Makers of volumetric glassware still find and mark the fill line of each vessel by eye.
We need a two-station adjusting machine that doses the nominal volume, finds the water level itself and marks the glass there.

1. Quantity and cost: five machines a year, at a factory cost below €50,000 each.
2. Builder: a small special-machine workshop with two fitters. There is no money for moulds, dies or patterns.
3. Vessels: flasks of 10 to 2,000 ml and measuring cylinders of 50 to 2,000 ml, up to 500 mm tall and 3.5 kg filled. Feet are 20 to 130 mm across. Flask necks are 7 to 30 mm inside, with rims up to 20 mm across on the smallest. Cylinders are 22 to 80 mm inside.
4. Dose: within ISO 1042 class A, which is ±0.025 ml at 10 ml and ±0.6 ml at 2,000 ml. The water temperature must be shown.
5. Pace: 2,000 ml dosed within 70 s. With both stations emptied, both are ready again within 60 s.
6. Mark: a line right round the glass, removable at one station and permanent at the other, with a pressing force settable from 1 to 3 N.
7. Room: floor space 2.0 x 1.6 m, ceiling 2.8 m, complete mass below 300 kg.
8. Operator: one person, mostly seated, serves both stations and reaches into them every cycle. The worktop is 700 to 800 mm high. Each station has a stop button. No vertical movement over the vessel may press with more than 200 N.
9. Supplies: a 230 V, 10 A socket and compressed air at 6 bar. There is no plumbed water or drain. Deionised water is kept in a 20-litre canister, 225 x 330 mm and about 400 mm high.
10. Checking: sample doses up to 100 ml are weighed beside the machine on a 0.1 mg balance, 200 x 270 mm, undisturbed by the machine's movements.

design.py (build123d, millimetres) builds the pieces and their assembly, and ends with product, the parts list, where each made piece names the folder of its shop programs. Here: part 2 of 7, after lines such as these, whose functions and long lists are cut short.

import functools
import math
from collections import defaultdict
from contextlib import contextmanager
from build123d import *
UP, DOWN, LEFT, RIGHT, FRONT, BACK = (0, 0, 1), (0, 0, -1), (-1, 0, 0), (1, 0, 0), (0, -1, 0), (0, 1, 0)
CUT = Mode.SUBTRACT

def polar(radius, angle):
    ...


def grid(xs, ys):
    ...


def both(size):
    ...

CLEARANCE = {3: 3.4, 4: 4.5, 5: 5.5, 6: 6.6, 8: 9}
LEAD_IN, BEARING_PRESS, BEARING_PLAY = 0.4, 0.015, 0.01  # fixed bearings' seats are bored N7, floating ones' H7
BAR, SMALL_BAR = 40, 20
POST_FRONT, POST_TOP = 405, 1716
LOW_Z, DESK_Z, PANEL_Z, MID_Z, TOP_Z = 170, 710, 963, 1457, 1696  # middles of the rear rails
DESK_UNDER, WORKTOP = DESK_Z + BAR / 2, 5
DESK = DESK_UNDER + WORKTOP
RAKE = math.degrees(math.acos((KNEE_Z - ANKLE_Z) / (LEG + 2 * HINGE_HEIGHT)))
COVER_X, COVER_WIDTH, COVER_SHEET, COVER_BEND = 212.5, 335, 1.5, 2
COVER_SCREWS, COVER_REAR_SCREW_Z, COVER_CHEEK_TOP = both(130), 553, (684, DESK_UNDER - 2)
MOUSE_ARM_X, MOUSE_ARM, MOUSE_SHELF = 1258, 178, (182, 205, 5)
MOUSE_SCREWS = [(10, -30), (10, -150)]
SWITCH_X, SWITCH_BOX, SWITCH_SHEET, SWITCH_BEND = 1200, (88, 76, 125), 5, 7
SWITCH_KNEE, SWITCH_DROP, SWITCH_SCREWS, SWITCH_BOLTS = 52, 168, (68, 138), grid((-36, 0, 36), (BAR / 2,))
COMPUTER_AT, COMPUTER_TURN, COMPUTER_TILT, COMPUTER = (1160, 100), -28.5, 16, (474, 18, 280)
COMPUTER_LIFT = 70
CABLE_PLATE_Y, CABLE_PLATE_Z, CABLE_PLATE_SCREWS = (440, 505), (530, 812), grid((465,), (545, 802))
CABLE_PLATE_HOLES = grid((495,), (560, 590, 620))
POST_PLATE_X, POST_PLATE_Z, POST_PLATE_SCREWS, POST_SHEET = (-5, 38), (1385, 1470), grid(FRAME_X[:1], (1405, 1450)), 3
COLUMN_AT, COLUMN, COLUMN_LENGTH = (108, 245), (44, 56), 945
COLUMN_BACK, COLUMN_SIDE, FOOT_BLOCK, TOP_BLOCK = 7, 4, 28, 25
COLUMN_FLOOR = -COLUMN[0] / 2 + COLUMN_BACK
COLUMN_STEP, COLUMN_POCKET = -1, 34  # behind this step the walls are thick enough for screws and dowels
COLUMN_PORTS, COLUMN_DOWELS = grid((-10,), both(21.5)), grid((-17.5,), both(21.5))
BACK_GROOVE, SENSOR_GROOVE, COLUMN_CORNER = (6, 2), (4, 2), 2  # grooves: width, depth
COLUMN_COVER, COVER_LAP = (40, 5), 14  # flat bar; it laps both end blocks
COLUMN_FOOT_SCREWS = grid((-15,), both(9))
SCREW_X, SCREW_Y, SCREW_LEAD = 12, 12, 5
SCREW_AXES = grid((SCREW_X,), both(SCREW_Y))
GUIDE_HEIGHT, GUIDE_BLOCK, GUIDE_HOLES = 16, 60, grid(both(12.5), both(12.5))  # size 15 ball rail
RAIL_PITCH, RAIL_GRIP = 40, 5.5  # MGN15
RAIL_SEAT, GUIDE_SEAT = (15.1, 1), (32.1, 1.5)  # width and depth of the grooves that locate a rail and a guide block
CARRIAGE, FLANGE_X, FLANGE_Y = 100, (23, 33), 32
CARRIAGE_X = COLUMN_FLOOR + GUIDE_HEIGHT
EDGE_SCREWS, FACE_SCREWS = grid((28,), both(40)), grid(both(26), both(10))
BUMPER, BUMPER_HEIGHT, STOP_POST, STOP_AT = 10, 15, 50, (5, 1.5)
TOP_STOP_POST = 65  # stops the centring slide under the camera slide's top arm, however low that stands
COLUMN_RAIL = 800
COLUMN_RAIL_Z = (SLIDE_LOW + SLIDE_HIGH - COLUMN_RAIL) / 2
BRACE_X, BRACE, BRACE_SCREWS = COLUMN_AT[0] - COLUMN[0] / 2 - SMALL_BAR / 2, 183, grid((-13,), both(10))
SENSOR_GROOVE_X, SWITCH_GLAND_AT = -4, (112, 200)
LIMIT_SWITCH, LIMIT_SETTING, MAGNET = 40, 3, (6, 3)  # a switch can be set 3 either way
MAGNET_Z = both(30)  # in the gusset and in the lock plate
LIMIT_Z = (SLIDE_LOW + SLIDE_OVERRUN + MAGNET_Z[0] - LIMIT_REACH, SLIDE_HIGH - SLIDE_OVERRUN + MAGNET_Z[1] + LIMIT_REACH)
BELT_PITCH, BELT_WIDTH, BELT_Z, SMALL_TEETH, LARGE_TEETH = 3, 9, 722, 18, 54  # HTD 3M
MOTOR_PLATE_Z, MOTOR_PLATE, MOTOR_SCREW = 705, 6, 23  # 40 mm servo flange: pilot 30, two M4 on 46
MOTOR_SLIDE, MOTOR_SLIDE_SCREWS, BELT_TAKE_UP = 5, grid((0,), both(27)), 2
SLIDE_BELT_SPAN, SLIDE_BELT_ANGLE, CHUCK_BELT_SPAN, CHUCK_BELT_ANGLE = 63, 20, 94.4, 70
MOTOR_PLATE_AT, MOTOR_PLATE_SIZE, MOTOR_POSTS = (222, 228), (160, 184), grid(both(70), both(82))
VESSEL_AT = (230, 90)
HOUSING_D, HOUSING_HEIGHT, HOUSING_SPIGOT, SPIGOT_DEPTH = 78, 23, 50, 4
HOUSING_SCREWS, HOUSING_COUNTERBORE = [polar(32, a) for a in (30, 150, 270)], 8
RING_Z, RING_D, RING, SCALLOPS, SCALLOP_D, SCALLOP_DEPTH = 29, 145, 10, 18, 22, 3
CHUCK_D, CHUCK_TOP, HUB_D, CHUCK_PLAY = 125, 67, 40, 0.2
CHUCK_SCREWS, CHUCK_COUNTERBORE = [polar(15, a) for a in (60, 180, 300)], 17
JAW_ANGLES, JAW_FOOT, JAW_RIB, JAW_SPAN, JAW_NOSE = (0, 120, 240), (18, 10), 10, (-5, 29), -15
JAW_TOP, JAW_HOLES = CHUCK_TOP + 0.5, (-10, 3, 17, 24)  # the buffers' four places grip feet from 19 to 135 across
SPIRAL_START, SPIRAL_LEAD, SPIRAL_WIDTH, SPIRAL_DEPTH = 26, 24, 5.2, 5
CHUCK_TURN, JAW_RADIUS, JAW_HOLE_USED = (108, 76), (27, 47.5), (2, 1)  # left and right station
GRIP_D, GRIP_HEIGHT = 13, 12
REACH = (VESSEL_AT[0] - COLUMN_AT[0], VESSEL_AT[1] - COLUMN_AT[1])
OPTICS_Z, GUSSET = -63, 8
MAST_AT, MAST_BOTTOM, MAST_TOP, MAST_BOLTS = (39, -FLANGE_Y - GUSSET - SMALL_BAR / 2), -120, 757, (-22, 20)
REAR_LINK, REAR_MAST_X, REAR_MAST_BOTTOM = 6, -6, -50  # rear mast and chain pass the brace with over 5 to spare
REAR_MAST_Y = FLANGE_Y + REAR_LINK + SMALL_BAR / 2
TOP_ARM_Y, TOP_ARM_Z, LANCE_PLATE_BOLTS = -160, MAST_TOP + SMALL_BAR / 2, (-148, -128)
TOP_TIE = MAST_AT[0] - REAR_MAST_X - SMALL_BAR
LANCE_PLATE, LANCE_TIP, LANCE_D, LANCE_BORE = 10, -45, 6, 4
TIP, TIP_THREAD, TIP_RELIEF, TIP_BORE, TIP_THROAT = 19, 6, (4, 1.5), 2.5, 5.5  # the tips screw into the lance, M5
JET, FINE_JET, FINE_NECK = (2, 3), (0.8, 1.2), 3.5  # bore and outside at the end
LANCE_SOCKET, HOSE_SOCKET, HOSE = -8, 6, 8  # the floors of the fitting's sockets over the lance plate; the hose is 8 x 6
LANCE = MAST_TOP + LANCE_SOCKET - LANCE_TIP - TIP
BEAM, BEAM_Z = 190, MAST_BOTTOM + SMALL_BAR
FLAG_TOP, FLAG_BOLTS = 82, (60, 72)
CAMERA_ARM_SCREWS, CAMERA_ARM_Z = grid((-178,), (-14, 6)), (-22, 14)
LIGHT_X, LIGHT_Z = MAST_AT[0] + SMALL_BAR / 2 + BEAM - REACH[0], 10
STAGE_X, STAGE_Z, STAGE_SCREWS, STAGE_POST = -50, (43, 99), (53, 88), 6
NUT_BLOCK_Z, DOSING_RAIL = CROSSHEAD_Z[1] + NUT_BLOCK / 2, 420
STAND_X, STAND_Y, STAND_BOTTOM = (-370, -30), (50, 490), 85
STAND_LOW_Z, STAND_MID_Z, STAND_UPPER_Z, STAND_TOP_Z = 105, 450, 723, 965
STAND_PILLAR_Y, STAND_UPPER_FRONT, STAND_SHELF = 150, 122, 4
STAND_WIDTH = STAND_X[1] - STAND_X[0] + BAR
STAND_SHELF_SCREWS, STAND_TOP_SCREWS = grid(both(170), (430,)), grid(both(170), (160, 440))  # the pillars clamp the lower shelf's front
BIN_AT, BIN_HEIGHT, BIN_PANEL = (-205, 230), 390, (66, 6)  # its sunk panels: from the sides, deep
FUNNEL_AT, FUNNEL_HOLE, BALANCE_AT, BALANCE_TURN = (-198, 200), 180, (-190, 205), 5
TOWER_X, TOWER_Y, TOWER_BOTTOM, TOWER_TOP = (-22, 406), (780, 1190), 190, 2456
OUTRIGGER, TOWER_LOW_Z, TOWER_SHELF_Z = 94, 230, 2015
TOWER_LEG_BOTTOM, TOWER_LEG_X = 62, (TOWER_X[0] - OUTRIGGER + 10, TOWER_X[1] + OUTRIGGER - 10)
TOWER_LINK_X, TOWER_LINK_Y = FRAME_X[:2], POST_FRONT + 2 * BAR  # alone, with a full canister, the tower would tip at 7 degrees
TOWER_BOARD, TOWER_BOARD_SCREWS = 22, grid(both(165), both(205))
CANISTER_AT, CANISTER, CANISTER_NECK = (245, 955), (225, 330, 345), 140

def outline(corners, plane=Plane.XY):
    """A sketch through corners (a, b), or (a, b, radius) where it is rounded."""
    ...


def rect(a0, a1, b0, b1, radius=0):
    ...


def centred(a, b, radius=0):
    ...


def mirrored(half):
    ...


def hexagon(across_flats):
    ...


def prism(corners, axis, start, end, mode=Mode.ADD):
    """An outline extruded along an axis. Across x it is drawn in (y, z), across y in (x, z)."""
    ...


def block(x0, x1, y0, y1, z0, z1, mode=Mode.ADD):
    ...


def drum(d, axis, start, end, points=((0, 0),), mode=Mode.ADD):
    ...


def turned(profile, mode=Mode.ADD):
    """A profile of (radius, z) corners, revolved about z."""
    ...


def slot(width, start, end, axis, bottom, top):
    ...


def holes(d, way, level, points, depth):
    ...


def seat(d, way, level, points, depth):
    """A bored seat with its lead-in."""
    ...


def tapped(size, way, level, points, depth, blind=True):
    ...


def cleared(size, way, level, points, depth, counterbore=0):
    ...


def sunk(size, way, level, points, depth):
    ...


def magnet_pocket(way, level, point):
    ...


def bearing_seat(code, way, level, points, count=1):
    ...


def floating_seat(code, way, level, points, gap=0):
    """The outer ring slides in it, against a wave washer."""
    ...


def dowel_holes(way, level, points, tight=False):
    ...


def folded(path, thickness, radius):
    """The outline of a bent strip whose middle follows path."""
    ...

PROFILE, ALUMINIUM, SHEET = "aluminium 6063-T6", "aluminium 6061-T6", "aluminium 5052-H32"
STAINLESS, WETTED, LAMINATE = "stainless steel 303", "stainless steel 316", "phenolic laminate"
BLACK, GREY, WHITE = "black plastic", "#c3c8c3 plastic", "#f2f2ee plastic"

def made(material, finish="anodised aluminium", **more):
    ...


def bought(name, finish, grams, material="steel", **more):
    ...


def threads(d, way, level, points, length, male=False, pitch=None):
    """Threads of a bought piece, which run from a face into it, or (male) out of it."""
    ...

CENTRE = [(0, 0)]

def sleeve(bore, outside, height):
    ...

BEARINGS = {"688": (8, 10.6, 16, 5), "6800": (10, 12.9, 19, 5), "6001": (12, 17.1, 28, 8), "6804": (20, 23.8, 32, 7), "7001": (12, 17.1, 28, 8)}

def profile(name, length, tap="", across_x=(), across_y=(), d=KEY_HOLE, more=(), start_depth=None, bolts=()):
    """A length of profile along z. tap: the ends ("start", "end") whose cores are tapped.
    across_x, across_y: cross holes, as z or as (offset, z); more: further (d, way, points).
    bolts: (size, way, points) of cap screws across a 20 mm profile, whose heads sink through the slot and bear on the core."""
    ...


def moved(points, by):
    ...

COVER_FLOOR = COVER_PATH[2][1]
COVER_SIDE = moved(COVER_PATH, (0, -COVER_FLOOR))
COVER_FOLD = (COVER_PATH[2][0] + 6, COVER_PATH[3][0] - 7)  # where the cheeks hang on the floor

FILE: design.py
CHEEK_LOW, CHEEK_HIGH = (z - COVER_FLOOR for z in COVER_CHEEK_TOP)  # between the rails they reach up to the worktop
COVER_CHEEK = [(COVER_FOLD[0], 6), (COVER_FOLD[0] - 8, 6), (50, CHEEK_LOW), (50, CHEEK_HIGH), (POST_FRONT - 3, CHEEK_HIGH), (POST_FRONT - 3, CHEEK_LOW), (COVER_FOLD[1], CHEEK_LOW)]


@made(SHEET, "#b4b8b4 paint")
def make_drive_cover():
    """Too large for the tumbler: the blank's edges are brushed round, 0.2 to 0.4, before it is bent."""
    half, t = COVER_WIDTH / 2, COVER_SHEET
    wall, rise = half + COVER_BEND + t / 2, COVER_BEND + t / 2
    with BuildPart() as cover:
        prism(folded(COVER_SIDE, t, COVER_BEND), "x", -half, half)
        prism(folded([(-wall, rise + 1), (-wall, 0), (wall, 0), (wall, rise + 1)], t, COVER_BEND), "y", *COVER_FOLD)
        for x in both(wall):
            prism([(COVER_FOLD[1], rise), (COVER_FOLD[0], rise), *COVER_CHEEK], "x", x - t / 2, x + t / 2)
        cleared(5, UP, COVER_SIDE[0][1] + t, grid(COVER_SCREWS, (BAR / 2,)), 2 * t)
        cleared(4, BACK, COVER_SIDE[-1][0] + t, grid(COVER_SCREWS, (COVER_REAR_SCREW_Z - COVER_FLOOR,)), 2 * t)
    return cover.part


@made(SHEET, "#c2c5c3 paint")
def make_mouse_shelf():
    width, depth, thickness = MOUSE_SHELF
    with BuildPart() as shelf:
        prism([(-20, -0.5), (-20, -depth, 3), (width - 20, -depth, 3), (width - 20, -0.5, 3)], "z", 0, thickness)
        sunk(4, UP, thickness, MOUSE_SCREWS, thickness)
    return shelf.part


SWITCH_PATH = [(2, -SWITCH_SHEET / 2), (SWITCH_KNEE, -SWITCH_SHEET / 2), (SWITCH_KNEE + polar(SWITCH_DROP, RAKE)[1], -SWITCH_SHEET / 2 - polar(SWITCH_DROP, RAKE)[0])]
SWITCH_SEAT = Pos(0, *SWITCH_PATH[1]) * Rot(RAKE, 0, 0) * Pos(0, -SWITCH_SHEET / 2, 0)  # the front face of the bracket's leg


@made(SHEET, "#b4b8b4 paint")
def make_switch_bracket():
    """A knee's 200 N on the box's lower edge takes it to under half its yield."""
    with BuildPart() as bracket:
        prism(folded(SWITCH_PATH, SWITCH_SHEET, SWITCH_BEND), "x", *both(48))
        cleared(5, UP, 0, SWITCH_BOLTS, SWITCH_SHEET)
        with Locations(*[SWITCH_SEAT * Pos(0, 0, -z) * Rot(90, 0, 0) for z in SWITCH_SCREWS]):
            Cylinder(CLEARANCE[4] / 2, 4 * SWITCH_SHEET, mode=CUT)
    return bracket.part


MAIN_SWITCH = "main switch 230 V 20 A, lockable, in enclosure"
SWITCH_MIDDLE, SWITCH_SEAM, SWITCH_GLAND = -sum(SWITCH_SCREWS) / 2, 38, (8, -45)


@bought(MAIN_SWITCH, "#d9dad6 plastic", 330, "PC", threads=threads(4, BACK, 0, [(0, -z) for z in SWITCH_SCREWS], 8))
def make_switch_box():
    width, depth, height = SWITCH_BOX
    face = lambda less: moved(centred(width - less, height - less, 6), (0, SWITCH_MIDDLE))
    top, lid_screws = SWITCH_MIDDLE + height / 2, [(0, SWITCH_MIDDLE + z) for z in both(52)]
    with BuildPart() as box:
        prism(face(0), "y", -depth, 0)
        fillet(box.edges().group_by(Axis.Y)[0], 4)
        prism(face(-2), "y", -SWITCH_SEAM - 1, -SWITCH_SEAM, CUT)
        prism(face(2), "y", -SWITCH_SEAM - 1, -SWITCH_SEAM)
        holes(22, LEFT, -width / 2, [(-20, SWITCH_MIDDLE + z) for z in both(40)], 1)  # knock-outs
        holes(22, UP, top, [(-22, -20)], 1)
        holes(7, FRONT, -depth, lid_screws, 3)
        drum(5.5, "y", 1 - depth, 3 - depth, lid_screws)
        prism(moved(hexagon(26), SWITCH_GLAND), "z", top - 2, top + 4)
        drum(21, "z", top, top + 16, [SWITCH_GLAND])
        prism(moved(hexagon(23), SWITCH_GLAND), "z", top + 6, top + 13)
        tapped(4, BACK, 0, [(0, -z) for z in SWITCH_SCREWS], 8)
    return box.part


@bought(MAIN_SWITCH, "#f0c020 plastic", 25, "PC")
def make_switch_plate():
    with BuildPart() as plate:
        prism(rect(-33, 33, SWITCH_MIDDLE - 43, SWITCH_MIDDLE + 23, 4), "y", -SWITCH_BOX[1] - 8, -SWITCH_BOX[1])
    return plate.part


@bought(MAIN_SWITCH, "#b02a22 plastic", 30, "PC")
def make_switch_handle():
    face, z = -SWITCH_BOX[1] - 8, SWITCH_MIDDLE - 10
    with BuildPart() as handle:
        drum(58, "y", face - 16, face, [(0, z)])
        holes(48, FRONT, face - 16, [(0, z)], 6)
        drum(8, "y", face - 16, face - 9, moved([polar(27, a) for a in (0, 45, 135, 180, 225, 315)], (0, z)), CUT)  # for padlocks
        prism(rect(-7, 7, z - 28, z + 22, 5), "y", face - 30, face - 8)
    return handle.part


ALL_IN_ONE = "all-in-one touch computer, 18 inch, 24 V 65 W, with its stand"
SCREEN_SEAT = Pos(0, 0, COMPUTER_LIFT) * Rot(-COMPUTER_TILT, 0, 0)


@bought(ALL_IN_ONE, "#17181a plastic", 2100, "ABS")
def make_computer():
    width, depth, height = COMPUTER
    with BuildPart() as case:
        prism(rect(-width / 2, width / 2, 0, height, 18), "y", 0, depth)
        fillet(case.edges().group_by(Axis.Y)[-1], 8)
        block(25.5 - width / 2, width / 2 - 25.5, 0, 1, 24.5, height - 22.5, CUT)
        holes(5, FRONT, 0, [(0, height - 11)], 1)  # camera
        prism(rect(-6, 6, 9, 20, 1), "y", 0, 0.6, CUT)  # home key
    return case.part


@bought(ALL_IN_ONE, "#a9c4d2 plastic", 250, "glass")
def make_screen():
    width, _, height = COMPUTER
    with BuildPart() as screen:
        block(27 - width / 2, width / 2 - 27, 0, 1, 26, height - 24)
    return screen.part


@bought(ALL_IN_ONE, "#17181a paint", 1600)
def make_computer_stand():
    lean = lambda y, z: tuple((SCREEN_SEAT * Pos(0, y, z)).position)[1:]
    depth = COMPUTER[1]
    with BuildPart() as stand:
        prism(rect(-78, 78, -52, 112, 14), "z", 0, 6)
        prism([(112, 6), lean(depth + 8, 90), lean(depth, 90), lean(depth, 0), lean(-3, 0), lean(-3, 8), lean(-9, 8), lean(-9, -8), lean(depth + 8, -8), (98, 6)], "x", -64, 64)
        drum(30, "y", 30, 120, [(0, 40)], CUT)
    return stand.part


def mouse_shell(more=0):
    with BuildPart() as shell:
        for z, width, length, y in ((0, 50, 100, 0), (10, 60, 112, 0), (22, 52, 92, -5), (31, 22, 42, -12)):
            with BuildSketch(Plane.XY.offset(z)), Locations((0, y)):
                Ellipse(width / 2 + more, length / 2 + more)
        loft()
    return shell.part


@bought("wireless mouse", "#202124 plastic", 86, "ABS")
def make_mouse():
    with BuildPart() as mouse:
        add(mouse_shell())
        drum(20, "x", -3, 3, [(26, 17)])  # its wheel
    return mouse.part


@bought("wireless mouse", "#e8e8e6 plastic", 4, "ABS")
def make_mouse_trim():
    """It lies over the seam of the two shells."""
    with BuildPart() as trim:
        prism([(-70, 6), (-32, 6), (-10, 16), (70, 14), (70, 18), (-11, 20), (-33, 11), (-70, 11)], "x", -40, 40)
        add(mouse_shell(0.8), mode=Mode.INTERSECT)
        add(mouse_shell(0.02), mode=CUT)
    return trim.part


@made(SHEET, "black anodised")
def make_cable_plate():
    """On the left post's outer face. Cables are tied to its holes."""
    with BuildPart() as plate:
        prism(rect(*CABLE_PLATE_Y, *CABLE_PLATE_Z, 2), "x", -POST_SHEET, 0)
        cleared(5, RIGHT, 0, CABLE_PLATE_SCREWS, POST_SHEET)
        holes(6.5, RIGHT, 0, CABLE_PLATE_HOLES, POST_SHEET)
    return plate.part


@made(SHEET, "black anodised")
def make_post_plate():
    """On the left post's back."""
    with BuildPart() as plate:
        prism(rect(*POST_PLATE_X, *POST_PLATE_Z, 2), "y", 0, POST_SHEET)
        cleared(5, FRONT, 0, POST_PLATE_SCREWS, POST_SHEET)
    return plate.part


# ================================================================ Balance stand
def stand_post(top, tap, cross_rails, side_rails):
    return profile("40x40", top - STAND_BOTTOM, tap, [z - STAND_BOTTOM for z in cross_rails], [z - STAND_BOTTOM for z in side_rails], start_depth=16)


@made(PROFILE)
def make_stand_front_post():
    return stand_post(STAND_MID_Z + BAR / 2, "start", (STAND_LOW_Z, STAND_MID_Z), (STAND_LOW_Z, STAND_MID_Z))


@made(PROFILE)
def make_stand_rear_post():
    return stand_post(STAND_TOP_Z - BAR / 2, "start end", (STAND_MID_Z,), (STAND_LOW_Z, STAND_MID_Z, STAND_UPPER_Z))


@made(PROFILE)
def make_stand_cross_rail():
    return profile("40x40", STAND_WIDTH - 2 * BAR, "start end")


@made(PROFILE)
def make_stand_side_rail():
    return profile("40x40", STAND_Y[1] - STAND_Y[0] - BAR, "start end", across_y=[STAND_PILLAR_Y - STAND_Y[0] - BAR / 2], d=CLEARANCE[8])


@made(PROFILE)
def make_stand_pillar():
    return profile("40x40", STAND_UPPER_Z - STAND_MID_Z - BAR - STAND_SHELF, "start end")


@made(PROFILE)
def make_stand_arm():
    return profile("40x40", STAND_Y[1] - BAR / 2 - STAND_UPPER_FRONT, "end", across_y=[STAND_PILLAR_Y - STAND_UPPER_FRONT])


@made(PROFILE)
def make_stand_top_rail():
    return profile("40x40", STAND_WIDTH, across_y=(BAR / 2, STAND_WIDTH - BAR / 2))


STAND_MIDDLE = sum(STAND_X) / 2


@made(LAMINATE, "#e6e6e4 plastic")
def make_funnel_shelf():
    with BuildPart() as shelf:
        prism(rect(*both(STAND_WIDTH / 2), STAND_Y[0] - BAR / 2, STAND_Y[1] - BAR / 2 - 0.5), "z", 0, STAND_SHELF)
        holes(FUNNEL_HOLE, UP, STAND_SHELF, [(FUNNEL_AT[0] - STAND_MIDDLE, FUNNEL_AT[1])], STAND_SHELF)
        cleared(8, UP, STAND_SHELF, [(x - STAND_MIDDLE, STAND_PILLAR_Y) for x in STAND_X], STAND_SHELF)
        sunk(5, UP, STAND_SHELF, STAND_SHELF_SCREWS, STAND_SHELF)
    return shelf.part


@made(SHEET, "#c2c5c7 paint")
def make_balance_shelf():
    with BuildPart() as shelf:
        prism(rect(*both(STAND_WIDTH / 2), STAND_UPPER_FRONT, STAND_Y[1] - BAR / 2 - 0.5, 2), "z", 0, WORKTOP)
        sunk(5, UP, WORKTOP, STAND_TOP_SCREWS, WORKTOP)
    return shelf.part


@bought("funnel 250 mm, polypropylene", "#dfe3ea plastic", 260, "PP")
def make_funnel():
    rim = FUNNEL_HOLE / 2
    with BuildPart() as part:
        turned([(121, 66), (123, 66), (121, 24), (rim, 0), (rim - 2, -6), (17, -110), (13, -170), (11, -170), (15, -109), (rim - 4, -5), (rim - 2, 1), (119, 25)])
        turned(rect(121.5, 125.5, 62, 66, 1.5))  # the rim's bead
        prism([(-122, 64), (-134, 64, 5), (-134, 14), (-131, 14), (-131, 60, 2), (-122, 60)], "x", -12, 12)
        drum(24, "y", -134, -131, [(0, 14)])
    return part.part


def bin_outline(width, depth, wall):
    x, y, panel = width / 2 - wall, depth / 2 - wall, width / 2 - BIN_PANEL[0] + wall
    return mirrored([(x, y, 45 - wall), (panel, y), (panel - 4, y - BIN_PANEL[1]), (4 - panel, y - BIN_PANEL[1]), (-panel, y), (-x, y, 45 - wall)])


@bought("waste bin 20 l, polypropylene", "#2c2e30 plastic", 900, "PP")
def make_waste_bin():
    with BuildPart() as part:
        for wall, mode in ((0, Mode.ADD), (2.5, CUT)):
            loft([outline(bin_outline(w, d, wall), Plane.XY.offset(z)) for z, w, d in ((wall, 208, 254), (BIN_HEIGHT, 226, 284))], mode=mode)
    return part.part


BALANCE = "analytical balance 0.1 mg with draught shield"
SHIELD_X, SHIELD_Y, SHIELD_Z = 88, (62, 222), (66, 282)


@bought(BALANCE, WHITE, 3000, "ABS")
def make_balance():
    with BuildPart() as base:
        prism([(-16, 10), (250, 10), (250, SHIELD_Z[0], 5), (55, SHIELD_Z[0], 20), (-16, 30)], "x", -100, 100)
        prism([(-100, 4, 10), (0, -16, 420), (100, 4, 10), (100, 250, 12), (-100, 250, 12)], "z", 0, 80, Mode.INTERSECT)
        prism([(-100, 0), (100, 0), (100, SHIELD_Z[0], 7), (-100, SHIELD_Z[0], 7)], "y", -20, 260, Mode.INTERSECT)
        prism(rect(-94, 94, 8, 244, 10), "z", 5, 10)  # the lower shell
        for x in (-101, 94):
            for y in (25, 145):
                prism([(y, 9), (y + 62, 9), (y + 50, 21, 6), (y + 12, 21, 6)], "x", x, x + 7, CUT)  # finger holds
        for x in (-101, 99.2):
            prism([(8, 31), (60, 38), (250, 38), (250, 39), (60, 39), (8, 32)], "x", x, x + 1.8, CUT)  # the shells' seam
        prism(rect(-62, 90, SHIELD_Y[1] + 6, 246, 6), "z", SHIELD_Z[0] - 1, SHIELD_Z[0] + 6)  # the raised rear cover
        holes(18, UP, SHIELD_Z[0], [(-78, 236)], 2)  # the level's window
        drum(6, "z", SHIELD_Z[0] - 2, SHIELD_Z[0] - 1, [(-78, 236)])
        drum(24, "z", 0, 6, grid(both(78), (35, 225)))
    return base.part


@bought(BALANCE, "#c9cfdc plastic", 20, "PC")
def make_balance_keypad():
    with BuildPart() as pad:
        prism(centred(176, 50, 4), "z", 0, 0.8)
        prism(rect(-48, 48, -4, 20, 2), "z", 0.8, 1.6)  # the display's bezel
        block(-45, 45, -1, 17, 0.4, 1.6, CUT)
        drum(14, "z", 0.8, 1.8, [(x, -13) for x in (-36, -12, 12, 36)] + grid(both(68), (0,)))
    return pad.part


@bought(BALANCE, WHITE, 200, "ABS")
def make_shield_frame():
    with BuildPart() as frame:
        prism(rect(*both(SHIELD_X + 3), SHIELD_Y[0] - 3, SHIELD_Y[1] + 3, 4), "z", SHIELD_Z[1] - 10, SHIELD_Z[1])
        block(*both(SHIELD_X - 11), SHIELD_Y[0] + 11, SHIELD_Y[1] - 11, SHIELD_Z[1] - 10, SHIELD_Z[1], CUT)
        for x in both(SHIELD_X - 4):  # the runners of the lid
            block(x - 5, x + 5, *SHIELD_Y, SHIELD_Z[1], SHIELD_Z[1] + 3)
        drum(9, "z", SHIELD_Z[0], SHIELD_Z[1] - 10, grid(both(SHIELD_X - 8), (SHIELD_Y[0] + 8, SHIELD_Y[1] - 8)))
    return frame.part


@bought(BALANCE, "clear", 800, "glass")
def make_shield_glass():
    with BuildPart() as glass:
        block(*both(SHIELD_X), *SHIELD_Y, SHIELD_Z[0], SHIELD_Z[1] - 10)
        block(*both(SHIELD_X - 3), SHIELD_Y[0] + 3, SHIELD_Y[1] - 3, *SHIELD_Z, CUT)
        for side in both(1):
            drum(13, "x", side * SHIELD_X, side * (SHIELD_X + 14), [(SHIELD_Y[0] + 14, SHIELD_Z[0] + 62)])
    return glass.part


@bought(BALANCE, "clear", 150, "glass")
def make_shield_lid():
    """It lies on the frame, with 1.5 of room to each runner."""
    with BuildPart() as lid:
        block(*both(SHIELD_X - 10.5), *SHIELD_Y, SHIELD_Z[1], SHIELD_Z[1] + 3)
    return lid.part


@bought(BALANCE, "stainless steel", 120, "stainless steel")
def make_weighing_pan():
    with BuildPart() as pan:
        turned([(0, 0), (56, 0), (56, 7), (52, 7), (52, 3), (10, 3), (10, 10), (45, 10), (45, 13), (0, 13)])
    return pan.part


# ================================================================ Canister tower
@made(PROFILE)
def make_tower_post():
    levels = [z - TOWER_BOTTOM for z in (TOWER_LOW_Z, TOWER_SHELF_Z)]
    return profile("40x40", TOWER_TOP - TOWER_BOTTOM, "start", levels[1:], levels)


@made(PROFILE)
def make_tower_cross_rail():
    return profile("40x40", TOWER_X[1] - TOWER_X[0] - BAR, "start end")


@made(PROFILE)
def make_tower_side_rail():
    return profile("40x40", TOWER_Y[1] - TOWER_Y[0] - BAR, "start end")


@made(PROFILE)
def make_tower_runner():
    left = TOWER_X[0] - BAR / 2 - OUTRIGGER
    return profile("40x40", TOWER_X[1] - TOWER_X[0] + BAR + 2 * OUTRIGGER, "", [x - left for x in TOWER_LINK_X], [x - left for x in TOWER_X + TOWER_LEG_X], CLEARANCE[8])


@made(PROFILE)
def make_tower_leg():
    return profile("40x40", TOWER_BOTTOM - BAR - TOWER_LEG_BOTTOM, "start end")


@made(PROFILE)
def make_tower_link():
    return profile("40x40", TOWER_Y[0] - BAR / 2 - TOWER_LINK_Y, "start end")


@made("plywood", "oak")
def make_tower_board():
    with BuildPart() as board:
        prism(centred(TOWER_X[1] - TOWER_X[0] - BAR - 2, TOWER_Y[1] - TOWER_Y[0] + BAR, 2), "z", 0, TOWER_BOARD)
        sunk(5, UP, TOWER_BOARD, TOWER_BOARD_SCREWS, TOWER_BOARD)
    return board.part


WATER_CAN = "wide-neck canister 20 l with handles and tap"
TAP_AT, TAP_SPOUT = (15, 62), 40


def canister_tap():
    """Spout, barrel and cap."""
    with BuildPart() as tap:
        turned([(0, -TAP_SPOUT), (8, -TAP_SPOUT), (10, -22), (16, -17), (16, 14), (12, 16), (12, 22), (17, 22), (17, 38, 4), (0, 38)])
    return tap.part


@bought(WATER_CAN, "#eeeeea plastic", 1150, "HDPE")
def make_canister():
    width, depth, height = CANISTER
    with BuildPart() as can:
        for wall, mode in ((0, Mode.ADD), (2.5, CUT)):
            with BuildPart(mode=mode) as shell:
                block(*both(width / 2 - wall), *both(depth / 2 - wall), wall, height - wall)
                fillet(shell.edges(), 38 - wall)
                drum(CANISTER_NECK - 2 * wall, "z", height - 10, height + 58)
            if not wall:
                for z in (30, 40, 50):  # the neck's thread, as rings
                    turned(rect(CANISTER_NECK / 2 - 1, CANISTER_NECK / 2 + 4, height + z, height + z + 6, 1.5))
                drum(40, "y", -depth / 2 - 10, -depth / 2 + 2, [TAP_AT])
                drum(30, "y", -depth / 2 - 38, -depth / 2 + 2, [TAP_AT])
                with Locations((TAP_AT[0], -depth / 2 - 34, TAP_AT[1])):
                    add(canister_tap())
        drum(10, "y", -depth / 2 - 34, -depth / 2 + 4, [TAP_AT], CUT)
        drum(12.5, "z", TAP_AT[1] - TAP_SPOUT, TAP_AT[1] + 6, [(TAP_AT[0], -depth / 2 - 34)], CUT)
    return can.part


@bought(WATER_CAN, "#b8303a plastic", 40, "PP")
def make_canister_handle():
    with BuildPart() as handle:
        prism(rect(-62, 62, -58, 0, 18), "z", 0, 14)
        prism(rect(-46, 46, -42, 20, 8), "z", 0, 14, CUT)
        for x in (-62, 46):
            drum(28, "x", x, x + 16, [(-14, 14)])
        for way in (LEFT, RIGHT):  # the pivots' sockets
            holes(12, way, way[0] * 62, [(-14, 14)], 3)
        slot(7, (-32, 7), (32, 7), "y", -58, -55)
    return handle.part


# ================================================================ Column and its drives
def rail_holes(length):
    count = int((length - 20) // RAIL_PITCH)
    return [(0, (length - count * RAIL_PITCH) / 2 + k * RAIL_PITCH) for k in range(count + 1)]


def rail_section(play=0.0):
    """A size 15 ball rail, standing on x = 0."""
    half = [(0, 7.5), (5.5, 7.5), (6.5, 6.3), (7.5, 6.3), (8.5, 7.5), (10 + play, 7.5)]
    return [(x, -y - play) for x, y in half] + [(x, y + play) for x, y in half[::-1]]


def ball_rail(length):
    with BuildPart() as rail:
        prism(rail_section(), "z", 0, length)
        cleared(3, RIGHT, 10, rail_holes(length), 10, 10 - RAIL_GRIP)
    return rail.part


@bought("profile rail MGN15, 800 long", "steel", 850)
def make_column_rail():
    return ball_rail(COLUMN_RAIL)


@bought("profile rail MGN15, 420 long", "steel", 440)
def make_dosing_rail():
    return ball_rail(DOSING_RAIL)


@bought("recirculating ball guide block MGN15H", "steel", 92, threads=threads(3, RIGHT, GUIDE_HEIGHT, GUIDE_HOLES, 4.5))
def make_guide_block():
    with BuildPart() as part:
        block(4, GUIDE_HEIGHT, -16, 16, *both(GUIDE_BLOCK / 2))
        prism(rail_section(0.03), "z", *both(GUIDE_BLOCK / 2), CUT)
        tapped(3, RIGHT, GUIDE_HEIGHT, GUIDE_HOLES, 4.5)
    return part.part


def rubber_stud(d, height):
    with BuildPart() as part:
        turned([(0, -5), (2, -5), (2, 0), (d / 2, 0), (d / 2, height, 1), (0, height)])
    return part.part


@bought("polyurethane buffer 10x15, 92 Shore A, 250 N, with M4 stud", "black rubber", 2, "TPU", threads=threads(4, DOWN, 0, CENTRE, 5, True))
def make_bumper():
    return rubber_stud(BUMPER, BUMPER_HEIGHT)

def spacer_stud(length):
    with BuildPart() as post:
        prism(hexagon(7), "z", 0, length)
        drum(4, "z", -6, 0)
        tapped(4, UP, length, CENTRE, 8)
    return post.part


@bought("spacer stud M4x50, male and female, steel", "zinc steel", 16, threads=threads(4, DOWN, 0, CENTRE, 6, True) + threads(4, UP, STOP_POST, CENTRE, 8))
def make_stop_post():
    return spacer_stud(STOP_POST)


@bought("spacer stud M4x65, male and female, steel", "zinc steel", 21, threads=threads(4, DOWN, 0, CENTRE, 6, True) + threads(4, UP, TOP_STOP_POST, CENTRE, 8))
def make_top_stop_post():
    return spacer_stud(TOP_STOP_POST)


# Width, mouth and floor along x of the steps of the column's channel
COLUMN_CHANNEL = [(COLUMN[1] - 2 * COLUMN_SIDE, COLUMN[0] / 2, COLUMN_STEP), (COLUMN_POCKET, COLUMN_STEP, COLUMN_FLOOR + RAIL_SEAT[1]), (RAIL_SEAT[0], COLUMN_FLOOR + RAIL_SEAT[1], COLUMN_FLOOR)]
COLUMN_COVER_SCREWS = [(0, -COVER_LAP / 2), (0, COLUMN_LENGTH + COVER_LAP / 2)]


@made(ALUMINIUM)
def make_column():
    """Milled from flat bar, with both ends faced."""
    x, y, bottom = COLUMN[0] / 2, COLUMN[1] / 2, DESK + FOOT_BLOCK
    with BuildPart() as column:
        prism(centred(*COLUMN, COLUMN_CORNER), "z", 0, COLUMN_LENGTH)
        for width, mouth, floor in COLUMN_CHANNEL:
            block(floor, mouth, *both(width / 2), 0, COLUMN_LENGTH, CUT)
        block(-x, BACK_GROOVE[1] - x, *both(BACK_GROOVE[0] / 2), 0, COLUMN_LENGTH, CUT)
        for side in both(y):
            prism(moved(centred(SENSOR_GROOVE[0], 2 * SENSOR_GROOVE[1]), (SENSOR_GROOVE_X, side)), "z", 0, COLUMN_LENGTH, CUT)
        for way, end in ((DOWN, 0), (UP, COLUMN_LENGTH)):
            tapped(5, way, end, COLUMN_PORTS, 12)
            dowel_holes(way, end, COLUMN_DOWELS)
        tapped(3, LEFT, -x, moved(rail_holes(COLUMN_RAIL), (0, COLUMN_RAIL_Z - bottom)), COLUMN_BACK, False)
        tapped(4, LEFT, -x, moved(BRACE_SCREWS, (0, MID_Z - bottom)), COLUMN_BACK + RAIL_SEAT[1], False)
        tapped(3, FRONT, SENSOR_GROOVE[1] - y, [(SENSOR_GROOVE_X, z - bottom) for z in LIMIT_Z], y - SENSOR_GROOVE[1] - COLUMN_POCKET / 2, False)
    return column.part


@made(PROFILE, "black anodised")
def make_column_cover():
    """Shuts the column's open side but for two slits of 4, in which the carriages run."""
    width, thickness = COLUMN_COVER
    with BuildPart() as cover:
        block(0, thickness, *both(width / 2), -COVER_LAP, COLUMN_LENGTH + COVER_LAP)
        sunk(4, RIGHT, thickness, COLUMN_COVER_SCREWS, thickness)
    return cover.part


@made(ALUMINIUM)
def make_foot_block():
    with BuildPart() as part:
        prism(centred(*COLUMN, 2), "z", 0, FOOT_BLOCK)
        holes(13, UP, FOOT_BLOCK, SCREW_AXES, FOOT_BLOCK)
        bearing_seat("688", UP, FOOT_BLOCK, SCREW_AXES)
        bearing_seat("688", DOWN, 0, SCREW_AXES)
        cleared(5, DOWN, 0, COLUMN_PORTS, FOOT_BLOCK, 8)
        tapped(5, DOWN, 0, COLUMN_FOOT_SCREWS, 12)
        dowel_holes(UP, FOOT_BLOCK, COLUMN_DOWELS, True)
        tapped(4, UP, FOOT_BLOCK, [STOP_AT], 8)
        tapped(4, RIGHT, COLUMN[0] / 2, [(0, FOOT_BLOCK - COVER_LAP / 2)], 8)
    return part.part


@made(ALUMINIUM)
def make_top_block():
    with BuildPart() as part:
        prism(centred(*COLUMN, 2), "z", 0, TOP_BLOCK)
        holes(12, DOWN, 0, SCREW_AXES, BEARINGS["688"][3] + 3)
        floating_seat("688", DOWN, 0, SCREW_AXES)
        cleared(5, UP, TOP_BLOCK, COLUMN_PORTS, TOP_BLOCK, 5)
        dowel_holes(DOWN, 0, COLUMN_DOWELS, True)
        tapped(4, DOWN, 0, [(STOP_AT[0], -STOP_AT[1])], 8)
        tapped(4, RIGHT, COLUMN[0] / 2, [(0, COVER_LAP / 2)], 8)
    return part.part


CARRIAGE_GRIP, COVER_PLAY = 2.5, 0.5
COVER_GROOVE = FLANGE_X[1] - COLUMN[0] / 2 + COVER_PLAY


@made(ALUMINIUM)
def make_carriage():
    """Its nut goes into the front bore from below; turned over, it takes the rear screw."""
    half = [(CARRIAGE_X - GUIDE_SEAT[1], 23.5), (FLANGE_X[0], 23.5), (FLANGE_X[0], FLANGE_Y), (FLANGE_X[1], FLANGE_Y)]
    end = CARRIAGE / 2
    with BuildPart() as part:
        prism(mirrored(half)[::-1], "z", -end, end)
        block(half[0][0], CARRIAGE_X, *both(GUIDE_SEAT[0] / 2), -end, end, CUT)
        block(FLANGE_X[1] - COVER_GROOVE, FLANGE_X[1], *both(COLUMN_COVER[0] / 2 + COVER_PLAY), -end, end, CUT)
        holes(12.5, UP, end, SCREW_AXES, CARRIAGE)
        holes(15, DOWN, -end, SCREW_AXES[:1], 14)
        holes(16, DOWN, -end, SCREW_AXES[:1], 11)  # M16x1 for the ball nut
        cleared(3, RIGHT, FLANGE_X[1], GUIDE_HOLES, FLANGE_X[1] - CARRIAGE_X, FLANGE_X[1] - CARRIAGE_X - CARRIAGE_GRIP)
        tapped(4, RIGHT, FLANGE_X[1], FACE_SCREWS, FLANGE_X[1] - FLANGE_X[0], False)
        for way in (FRONT, BACK):
            tapped(4, way, way[1] * FLANGE_Y, EDGE_SCREWS, FLANGE_Y - COLUMN_COVER[0] / 2 - COVER_PLAY, False)
        tapped(4, UP, end, [(SCREW_X, 0)], 7)
    return part.part


SLIDE_SCREW = "ball screw 10x5 with threaded nut, ends machined"
SCREW_TAIL = 26


@bought(SLIDE_SCREW, "steel", 520, threads=threads(8, DOWN, 8 - SCREW_TAIL, CENTRE, 8, True, 1))
def make_slide_screw():
    top = FOOT_BLOCK + COLUMN_LENGTH
    with BuildPart() as screw:
        turned([(0, -SCREW_TAIL), (3.5, -SCREW_TAIL), (4, 0.5 - SCREW_TAIL), (4, FOOT_BLOCK), (5, FOOT_BLOCK), (5, top), (4, top), (4, top + 5), (3.5, top + 5.5), (0, top + 5.5)])
    return screw.part


@bought(SLIDE_SCREW, "steel", 45, threads=threads(16, UP, 0, CENTRE, 9, True, 1))
def make_slide_nut():
    with BuildPart() as part:
        turned([(5.03, -25), (9.5, -25), (9.5, 0), (8, 0), (8, 9), (5.03, 9)])
    return part.part


def tip_radius(teeth):
    return teeth * BELT_PITCH / (2 * math.pi) - 0.38


def pulley(teeth, bore, hub, hub_span, nose, set_screw):
    """About the belt's middle. hub_span: (from, to) along z; nose: (diameter, from, to); set_screw: its size and height."""
    radius, half = tip_radius(teeth), (BELT_WIDTH + 1) / 2
    with BuildPart() as part:
        with BuildSketch():
            Circle(radius)
            with PolarLocations(radius - 0.3, teeth):
                Circle(0.9, mode=CUT)
        extrude(amount=half, both=True)
        for side in both(1):
            drum(round(2 * radius + 2.5), "z", side * half, side * (half + 1))
        drum(hub, "z", *hub_span)
        drum(nose[0], "z", *nose[1:])
        drum(bore, "z", -20, 20, mode=CUT)
        holes(set_screw[0], RIGHT, hub / 2, [(0, set_screw[1])], hub / 2)
    return part.part


@bought("timing pulley HTD 3M, 18 teeth, bore 8", "aluminium", 7, "aluminium", threads=threads(3, RIGHT, 7.5, [(0, 9)], 3.5))
def make_small_pulley():
    return pulley(SMALL_TEETH, 8, 15, (6, 12), (10.4, 12, 13), (3, 9))


@bought("timing pulley HTD 3M, 54 teeth, bore 15", "aluminium", 70, "aluminium", threads=threads(4, RIGHT, 13, [(0, -11)], 5.5))
def make_large_pulley():
    return pulley(LARGE_TEETH, 15, 26, (-16, -6), (23.5, 6, 9), (4, -11))


def belt(teeth, span):
    """Round a pulley at the origin and the motor's pulley on +x."""
    with BuildPart() as part:
        for thickness, mode in ((1.2, Mode.ADD), (0, CUT)):
            r0, r1 = tip_radius(teeth) + thickness, tip_radius(SMALL_TEETH) + thickness
            angle = math.degrees(math.acos((r0 - r1) / span))
            (ax, ay), (bx, by) = polar(r0, angle), polar(r1, angle)
            with BuildSketch():
                with BuildLine():
                    ThreePointArc((ax, ay), (-r0, 0), (ax, -ay))
                    Line((ax, -ay), (span + bx, -by))
                    ThreePointArc((span + bx, -by), (span + r1, 0), (span + bx, by))
                    Line((span + bx, by), (ax, ay))
                make_face()
            extrude(amount=BELT_WIDTH / 2, both=True, mode=mode)
    return part.part


@bought("timing belt HTD 180-3M-9", "black rubber", 4, "rubber CR")
def make_slide_belt():
    return belt(SMALL_TEETH, SLIDE_BELT_SPAN)


@bought("timing belt HTD 300-3M-9", "black rubber", 7, "rubber CR")
def make_chuck_belt():
    return belt(LARGE_TEETH, CHUCK_BELT_SPAN)


SERVO = "servo motor 48 V 100 W, 0.32 Nm, 3000 rpm, with 24 V brake and 17-bit multi-turn absolute encoder"
SERVO_PLUG = (28, -96)
SERVO_HOLES = [polar(MOTOR_SCREW, a) for a in (45, 225)]


@bought(SERVO, "#26282b paint", 640, threads=threads(4, UP, 0, SERVO_HOLES, 7))
def make_servo_motor():
    with BuildPart() as motor:
        prism(centred(40, 40, 3), "z", -92, 0)
        drum(38, "z", -115, -92)
        drum(29.95, "z", 0, 2.5)
        block(18, 36, -9, 9, -112, SERVO_PLUG[1])  # keyed socket for power, brake and encoder
        holes(8.1, UP, 2.5, CENTRE, 60)
        tapped(4, UP, 0, SERVO_HOLES, 7)
    return motor.part


@bought(SERVO, "steel", 32)
def make_servo_shaft():
    with BuildPart() as shaft:
        turned([(0, -57.4), (4, -57.4), (4, 24.5), (3.5, 25), (0, 25)])
    return shaft.part


def motor_places():
    """For the camera's screw, the centring screw and the chuck: the driven axis, the belt's direction and its span."""
    front, rear = moved(SCREW_AXES, COLUMN_AT)
    return [(front, -SLIDE_BELT_ANGLE, SLIDE_BELT_SPAN), (rear, SLIDE_BELT_ANGLE, SLIDE_BELT_SPAN), (VESSEL_AT, CHUCK_BELT_ANGLE, CHUCK_BELT_SPAN)]


@made(SHEET)
def make_motor_plate():
    """An open notch under each belt shows it from below, and lets it on and off."""
    with BuildPart() as plate:
        prism(centred(*MOTOR_PLATE_SIZE, 8), "z", 0, MOTOR_PLATE)
        tapped(5, UP, MOTOR_PLATE, MOTOR_POSTS, MOTOR_PLATE, False)
        for (axis, angle, span), width in zip(motor_places(), (30, 30, 38)):
            motor = Pos(*axis) * Pos(-MOTOR_PLATE_AT[0], -MOTOR_PLATE_AT[1]) * Rot(0, 0, angle) * Pos(span, 0)
            on_plate = lambda *p: tuple((motor * Pos(*p)).position)[:2]
            slot(width, on_plate(-span, 0), on_plate(BELT_TAKE_UP, 0), "z", 0, MOTOR_PLATE)
            tapped(4, UP, MOTOR_PLATE, [on_plate(*p) for p in MOTOR_SLIDE_SCREWS], MOTOR_PLATE, False)
    return plate.part


@made(ALUMINIUM)
def make_motor_slide():
    """Carries a motor under the motor plate. Its slots tension the belt."""
    with BuildPart() as slide:
        prism(mirrored([(23, 23, 5), (8, 33, 6), (-8, 33, 6), (-23, 23, 5)]), "z", -MOTOR_SLIDE, 0)
        seat(30, DOWN, -MOTOR_SLIDE, CENTRE, MOTOR_SLIDE)
        sunk(4, UP, 0, SERVO_HOLES, MOTOR_SLIDE)
        for x, y in MOTOR_SLIDE_SCREWS:
            slot(CLEARANCE[4], (x - BELT_TAKE_UP, y), (x + BELT_TAKE_UP, y), "z", -MOTOR_SLIDE, 0)
    return slide.part


@made(ALUMINIUM, "aluminium")
def make_motor_post():
    return sleeve(CLEARANCE[5], 12, DESK_UNDER - MOTOR_PLATE_Z - MOTOR_PLATE)


@bought("two-wire magnetic limit switch for a 4 mm groove, 24 V, opens at 2.5 mT", BLACK, 2, "PA6")
def make_limit_switch():
    with BuildPart() as switch:
        block(-3.5, 3.5, -1.5, 0, *both(LIMIT_SWITCH / 2))
        block(-1.95, 1.95, 0, 1.9, *both(LIMIT_SWITCH / 2))
        slot(3.2, (0, -LIMIT_SETTING), (0, LIMIT_SETTING), "y", -1.5, 1.9)
    return switch.part


# ================================================================ Spindle and chuck
HOUSING_SEAT = (BEARINGS["6804"][2] - BEARING_PRESS) / 2
HOUSING_PROFILE = [(16.4, -SPIGOT_DEPTH), (HOUSING_SPIGOT / 2 - 0.5, -SPIGOT_DEPTH), (HOUSING_SPIGOT / 2, 0.5 - SPIGOT_DEPTH), (HOUSING_SPIGOT / 2, 0), (HOUSING_D / 2, 0), (HOUSING_D / 2, HOUSING_HEIGHT - 1), (HOUSING_D / 2 - 1, HOUSING_HEIGHT),
                   (16.4, HOUSING_HEIGHT), (HOUSING_SEAT, HOUSING_HEIGHT - 0.4), (HOUSING_SEAT, HOUSING_HEIGHT - 7), (14, HOUSING_HEIGHT - 7), (14, 7 - SPIGOT_DEPTH), (HOUSING_SEAT, 7 - SPIGOT_DEPTH), (HOUSING_SEAT, 0.4 - SPIGOT_DEPTH)]


@made(ALUMINIUM)
def make_spindle_housing():
    with BuildPart() as housing:
        turned(HOUSING_PROFILE)
        cleared(5, UP, HOUSING_HEIGHT, HOUSING_SCREWS, HOUSING_HEIGHT, HOUSING_COUNTERBORE)
    return housing.part


SPINDLE_END, SPINDLE_NUT, SPINDLE_FLANGE, SPINDLE_PILOT = -38, -29, 4, 4
SPINDLE_PROFILE = [(0, SPINDLE_END), (5.2, SPINDLE_END), (6, SPINDLE_END + 0.8), (6, SPINDLE_NUT - 1), (5.2, SPINDLE_NUT - 1), (5.2, SPINDLE_NUT + 1), (7, SPINDLE_NUT + 1), (7.49, SPINDLE_NUT + 1.5), (7.49, -3), (9.5, -3), (10.005, -2.5),
                   (10.005, HOUSING_HEIGHT), (11.7, HOUSING_HEIGHT), (11.7, RING_Z - SPINDLE_FLANGE), (40, RING_Z - SPINDLE_FLANGE), (40, RING_Z), (9.98, RING_Z), (9.98, RING_Z + SPINDLE_PILOT - 0.5), (9.5, RING_Z + SPINDLE_PILOT), (0, RING_Z + SPINDLE_PILOT)]


@made(STAINLESS, "stainless steel", threads=threads(12, DOWN, SPINDLE_NUT - 1, CENTRE, SPINDLE_NUT - 1 - SPINDLE_END, True, 1))
def make_spindle():
    """Its flange carries the chuck and throws spills clear of the bearings."""
    with BuildPart() as spindle:
        turned(SPINDLE_PROFILE)
        tapped(4, UP, RING_Z, CHUCK_SCREWS, SPINDLE_FLANGE, False)
    return spindle.part


JAW_Z = RING_Z + RING + CHUCK_PLAY
JAW_HEIGHT, NOSE_FLOOR = JAW_TOP - JAW_Z, JAW_Z - 0.5
DRAG_GROOVE = (18.4, RING_Z + 4, RING_Z + 6.5)
CHUCK_PROFILE = [(10.4, RING_Z), (HUB_D / 2 - 0.5, RING_Z), (HUB_D / 2, RING_Z + 0.5), (HUB_D / 2, DRAG_GROOVE[1]), DRAG_GROOVE[:2], DRAG_GROOVE[::2], (HUB_D / 2, DRAG_GROOVE[2]), (HUB_D / 2, JAW_Z), (CHUCK_D / 2, JAW_Z),
                 (CHUCK_D / 2, CHUCK_TOP - 1), (CHUCK_D / 2 - 1, CHUCK_TOP), (0, CHUCK_TOP), (0, RING_Z + SPINDLE_PILOT + 1), (10, RING_Z + SPINDLE_PILOT + 1), (10, RING_Z + 0.4)]


def chuck_blank():
    with BuildPart() as blank:
        turned(CHUCK_PROFILE)
    return blank.part


@made(ALUMINIUM)
def make_chuck_body():
    with BuildPart() as body:
        add(chuck_blank())
        for width, inner, floor, top in ((JAW_FOOT[0], JAW_SPAN[0], JAW_Z, JAW_Z + JAW_FOOT[1] + CHUCK_PLAY), (JAW_RIB, JAW_NOSE, NOSE_FLOOR, CHUCK_TOP)):
            way = outline(rect(SPIRAL_START + inner - 0.5, CHUCK_D, *both((width + CHUCK_PLAY) / 2), 4.2), Plane.XY.offset(floor))
            for angle in JAW_ANGLES:
                extrude(Rot(0, 0, angle) * way, top - floor, dir=UP, mode=CUT)
        cleared(4, UP, CHUCK_TOP, CHUCK_SCREWS, CHUCK_TOP - RING_Z, CHUCK_COUNTERBORE)
    return body.part


def spiral(angle, off=0.0):
    return polar(SPIRAL_START + SPIRAL_LEAD * angle / 360 + off, angle)


@made(STAINLESS, "steel")
def make_scroll_ring():
    half = SPIRAL_WIDTH / 2
    with BuildSketch(Plane.XY.offset(RING)) as groove:
        with BuildLine():
            for off in both(half):
                for a in range(0, 360, 30):
                    ThreePointArc(spiral(a, off), spiral(a + 15, off), spiral(a + 30, off))
            for a, out in ((0, -half), (360, half)):
                ThreePointArc(spiral(a, -half), (spiral(a)[0], out), spiral(a, half))
        make_face()
    with BuildPart() as ring:
        drum(RING_D, "z", 0, RING)
        drum(SCALLOP_D, "z", 0, RING, [polar((RING_D + SCALLOP_D) / 2 - SCALLOP_DEPTH, 360 * k / SCALLOPS) for k in range(SCALLOPS)], CUT)
        seat(HUB_D + CHUCK_PLAY, UP, RING, CENTRE, RING)
        for angle in JAW_ANGLES:
            extrude(Rot(0, 0, angle) * groove.sketch, SPIRAL_DEPTH, dir=DOWN, mode=CUT)
    return ring.part


JAW_PIN_DEPTH = 7.5


@made(STAINLESS, "stainless steel")
def make_jaw():
    rib, foot, shoulder = JAW_RIB / 2, JAW_FOOT[0] / 2, JAW_SPAN[0] + 2.5
    with BuildPart() as jaw:
        prism(mirrored([(JAW_SPAN[1], rib, 1), (JAW_NOSE, rib, 4.5)]), "z", 0, JAW_HEIGHT)
        prism(mirrored([(JAW_SPAN[1], foot, 1), (shoulder + foot - rib, foot, 2), (shoulder, rib, 6.5), (shoulder - 4, rib)]), "z", 0, JAW_FOOT[1])
        tapped(4, UP, JAW_HEIGHT, grid(JAW_HOLES, (0,)), 7)
        seat(4.98, DOWN, 0, CENTRE, JAW_PIN_DEPTH + 1.5)
    return jaw.part


@bought("rubber buffer 13x12 with M4 stud", "black rubber", 4, "rubber NR", threads=threads(4, DOWN, 0, CENTRE, 5, True))
def make_grip_buffer():
    return rubber_stud(GRIP_D, GRIP_HEIGHT)


@bought("measuring cylinder 100 ml, ISO 4788", "clear", 110, "glass", prop=True)
def make_measuring_cylinder():
    foot = JAW_RADIUS[0] + JAW_HOLES[JAW_HOLE_USED[0]] - GRIP_D / 2
    with BuildPart() as glass:
        turned([(0, 0), (foot, 0, 1), (foot, 7, 2), (14.5, 12, 6), (14.5, 258), (13, 258), (13, 16), (0, 16)])
    return glass.part


@bought("volumetric flask 500 ml, ISO 1042", "clear", 170, "glass", prop=True)
def make_flask():
    belly = [(34, 0), (JAW_RADIUS[1] + JAW_HOLES[JAW_HOLE_USED[1]] - GRIP_D / 2, 11.2), (50, 38), (41, 70), (20, 102), (12, 120)]
    inside = [(r - 1.8, z + 1.8 * (z < 20)) for r, z in belly]
    with BuildPart() as glass:
        with BuildSketch(Plane.XZ):
            with BuildLine():
                Spline(*belly)
                Polyline(belly[-1], (12, 232), (13.5, 234), (13.5, 253), (9.5, 253), inside[-1])
                Spline(*inside)
                Polyline(inside[0], (0, 1.8), (0, 0), belly[0])
            make_face()
        revolve(axis=Axis.Z)
    return glass.part


# ================================================================ Camera slide
ARM_SCREWS_ON_GUSSET = moved(CAMERA_ARM_SCREWS, (REACH[0], OPTICS_Z))
REAR_MAST_BOLTS = [(REAR_MAST_X, z) for _, z in EDGE_SCREWS]


@made(ALUMINIUM)
def make_gusset():
    front, right = -FLANGE_Y - GUSSET, MAST_AT[0] + SMALL_BAR / 2
    with BuildPart() as plate:
        prism([(-64, -85), (right, -85), (right, CARRIAGE / 2), (15, CARRIAGE / 2), (-64, -47)], "y", front, -FLANGE_Y)
        sunk(4, FRONT, front, EDGE_SCREWS, GUSSET)
        tapped(4, FRONT, front, grid(MAST_AT[:1], MAST_BOLTS), GUSSET, False)
        cleared(4, FRONT, front, ARM_SCREWS_ON_GUSSET, GUSSET)
        magnet_pocket(BACK, -FLANGE_Y, (SENSOR_GROOVE_X, MAGNET_Z[0]))
    return plate.part


@made(ALUMINIUM)
def make_rear_link():
    back = FLANGE_Y + REAR_LINK
    with BuildPart() as plate:
        prism(rect(REAR_MAST_X - SMALL_BAR / 2, FLANGE_X[1] + 1, *both(CARRIAGE / 2), 2), "y", FLANGE_Y, back)
        sunk(4, BACK, back, EDGE_SCREWS, REAR_LINK)
        tapped(4, BACK, back, REAR_MAST_BOLTS, REAR_LINK, False)
    return plate.part


@made(PROFILE)
def make_mast():
    bolts = [(4, FRONT, [z - MAST_BOTTOM for z in MAST_BOLTS]), (5, LEFT, [BEAM_Z + z - MAST_BOTTOM for z in both(10)])]
    return profile("20x20", MAST_TOP - MAST_BOTTOM, "end", across_y=[z - MAST_BOTTOM for z in FLAG_BOLTS], d=CLEARANCE[4], bolts=bolts)


@made(PROFILE)
def make_rear_mast():
    """Too long for the tumbler: its two open ends are brushed round, 0.2 to 0.4, before it is anodised."""
    return profile("20x20", TOP_ARM_Z + SMALL_BAR / 2 - REAR_MAST_BOTTOM, across_y=[z - REAR_MAST_BOTTOM for _, z in REAR_MAST_BOLTS], d=CLEARANCE[4], bolts=[(5, LEFT, [TOP_ARM_Z - REAR_MAST_BOTTOM])])


@made(PROFILE)
def make_top_arm():
    bolts = [(4, BACK, [y - TOP_ARM_Y for y in LANCE_PLATE_BOLTS]), (5, BACK, [MAST_AT[1] - TOP_ARM_Y]), (5, LEFT, [REAR_MAST_Y - TOP_ARM_Y])]
    return profile("20x20", REAR_MAST_Y + SMALL_BAR / 2 - TOP_ARM_Y, bolts=bolts)


@made(PROFILE)
def make_top_tie():
    return profile("20x20", TOP_TIE, "start end")


@made(PROFILE)
def make_beam():
    return profile("20x40", BEAM, "start end", bolts=[(4, LEFT, grid(both(10), (STAGE_X - LIGHT_X + BEAM,)))])


@made(ALUMINIUM)
def make_lance_plate():
    """About the lance."""
    x = MAST_AT[0] - REACH[0]
    with BuildPart() as plate:
        prism([(x - 10, -9), (11, -9, 3), (11, 9, 3), (x + 10, 9, 6), (x + 10, 37), (x - 10, 37)], "z", 0, LANCE_PLATE)
        tapped(4, UP, LANCE_PLATE, [(x, y - REACH[1]) for y in LANCE_PLATE_BOLTS], LANCE_PLATE, False)
        holes(12, UP, LANCE_PLATE, CENTRE, LANCE_PLATE)  # M12x1
    return plate.part


LANCE_FITTING, RELEASE_BLUE = "push-in bulkhead union, 8 mm hose to 6 mm tube, M12x1", "#2f7fd0 plastic"
FITTING_ENDS, COLLET = (-21, 21), 7


@bought(LANCE_FITTING, "nickel", 24, "brass", threads=threads(12, DOWN, 0, CENTRE, LANCE_PLATE, True, 1))
def make_lance_fitting():
    low, high = FITTING_ENDS
    with BuildPart() as fitting:
        turned([(0, low), (5.4, low), (5.4, -LANCE_PLATE), (6, -LANCE_PLATE), (6, 0), (7, 0), (7, high, 1), (0, high)])
        prism(hexagon(17), "z", 0, 6)
        drum(LANCE_BORE, "z", low, high, mode=CUT)
        drum(LANCE_D, "z", low, LANCE_SOCKET, mode=CUT)
        drum(LANCE_D + 1.8, "z", low, low + COLLET, mode=CUT)
        drum(LANCE_D + 2.6, "z", low + COLLET - 2, low + COLLET + 0.2, mode=CUT)
        drum(HOSE + 0.1, "z", HOSE_SOCKET, high, mode=CUT)
    return fitting.part


def release_ring(tube):
    with BuildPart() as ring:
        turned([(tube / 2 + 0.1, 0), (tube / 2 + 1.2, 0), (tube / 2 + 1.2, 1), (tube / 2 + 2.3, 1), (tube / 2 + 2.3, 3), (tube / 2 + 0.1, 3)])
    return ring.part


@bought(LANCE_FITTING, RELEASE_BLUE, 0.3, "POM")
def make_hose_release_ring():
    return release_ring(HOSE)


@bought(LANCE_FITTING, RELEASE_BLUE, 0.3, "POM", flexible=True)
def make_lance_collet():
    """Its four jaws grip the lance, and let go when its collar is pushed in."""
    radius = LANCE_D / 2
    with BuildPart() as collet:
        add(release_ring(LANCE_D))
        turned([(radius + 0.1, 0), (radius + 0.1, 2 - COLLET), (radius - 0.1, 1.5 - COLLET), (radius - 0.1, -COLLET), (radius + 1.2, -COLLET),
                (radius + 1.2, 2 - COLLET), (radius + 0.8, 2 - COLLET), (radius + 0.8, 0)])
        for corners in (centred(2 * LANCE_D, 0.8), centred(0.8, 2 * LANCE_D)):
            prism(corners, "z", -COLLET, -1, CUT)
    return collet.part


@made(WETTED, "stainless steel")
def make_lance():
    with BuildPart() as lance:
        add(sleeve(LANCE_BORE, LANCE_D, LANCE))
        tapped(5, DOWN, 0, CENTRE, TIP_THREAD + 1)
    return lance.part


TIP_TAIL = [(LANCE_D / 2, TIP), (TIP_RELIEF[0] / 2, TIP), (TIP_RELIEF[0] / 2, TIP + TIP_RELIEF[1]), (2.5, TIP + TIP_RELIEF[1]), (2.5, TIP + TIP_THREAD - 0.5), (2, TIP + TIP_THREAD)]
JET_NOSE = [(JET[1] / 2, 0), (LANCE_D / 2, 10)]
FINE_NOSE = [(FINE_JET[1] / 2, 0), (FINE_NECK / 2, TIP_THROAT - 0.5), (FINE_NECK / 2, TIP - 4), (LANCE_D / 2, TIP - 3)]
TIP_THREADS = threads(5, UP, TIP + TIP_RELIEF[1], CENTRE, TIP_THREAD - TIP_RELIEF[1], True)


def lance_tip(nose, jet):
    """Screwed in by hand with PTFE tape, up to its shoulder. The jet breaks off clean when the piston stops."""
    throat = TIP_THROAT - (TIP_BORE - jet) / 2 * math.tan(math.radians(20))
    with BuildPart() as tip:
        turned([(jet / 2, 0), *nose, *TIP_TAIL, (TIP_BORE / 2, TIP + TIP_THREAD), (TIP_BORE / 2, TIP_THROAT), (jet / 2, throat)])
    return tip.part


@made(WETTED, "stainless steel", threads=TIP_THREADS)
def make_jet_tip():
    """For vessels from 100 ml, at up to 35 ml/s."""
    return lance_tip(JET_NOSE, JET[0])


@made(WETTED, "stainless steel", threads=TIP_THREADS)
def make_fine_tip():
    """For flasks up to 50 ml, with necks from 7 wide, at up to 5 ml/s. It is kept in the back of the guide lid."""
    return lance_tip(FINE_NOSE, FINE_JET[0])


@made(ALUMINIUM)
def make_sensor_flag():
    """About the middle of the mast's front face."""
    with BuildPart() as flag:
        prism([(0, 53), (0, FLAG_TOP), (-22, FLAG_TOP), (-22, FLAG_TOP - 2.5), (-4, FLAG_TOP - 2.5, 1.5), (-4, 53)], "x", -7, 7)
        cleared(4, BACK, 0, grid((0,), FLAG_BOLTS), 4)
    return flag.part
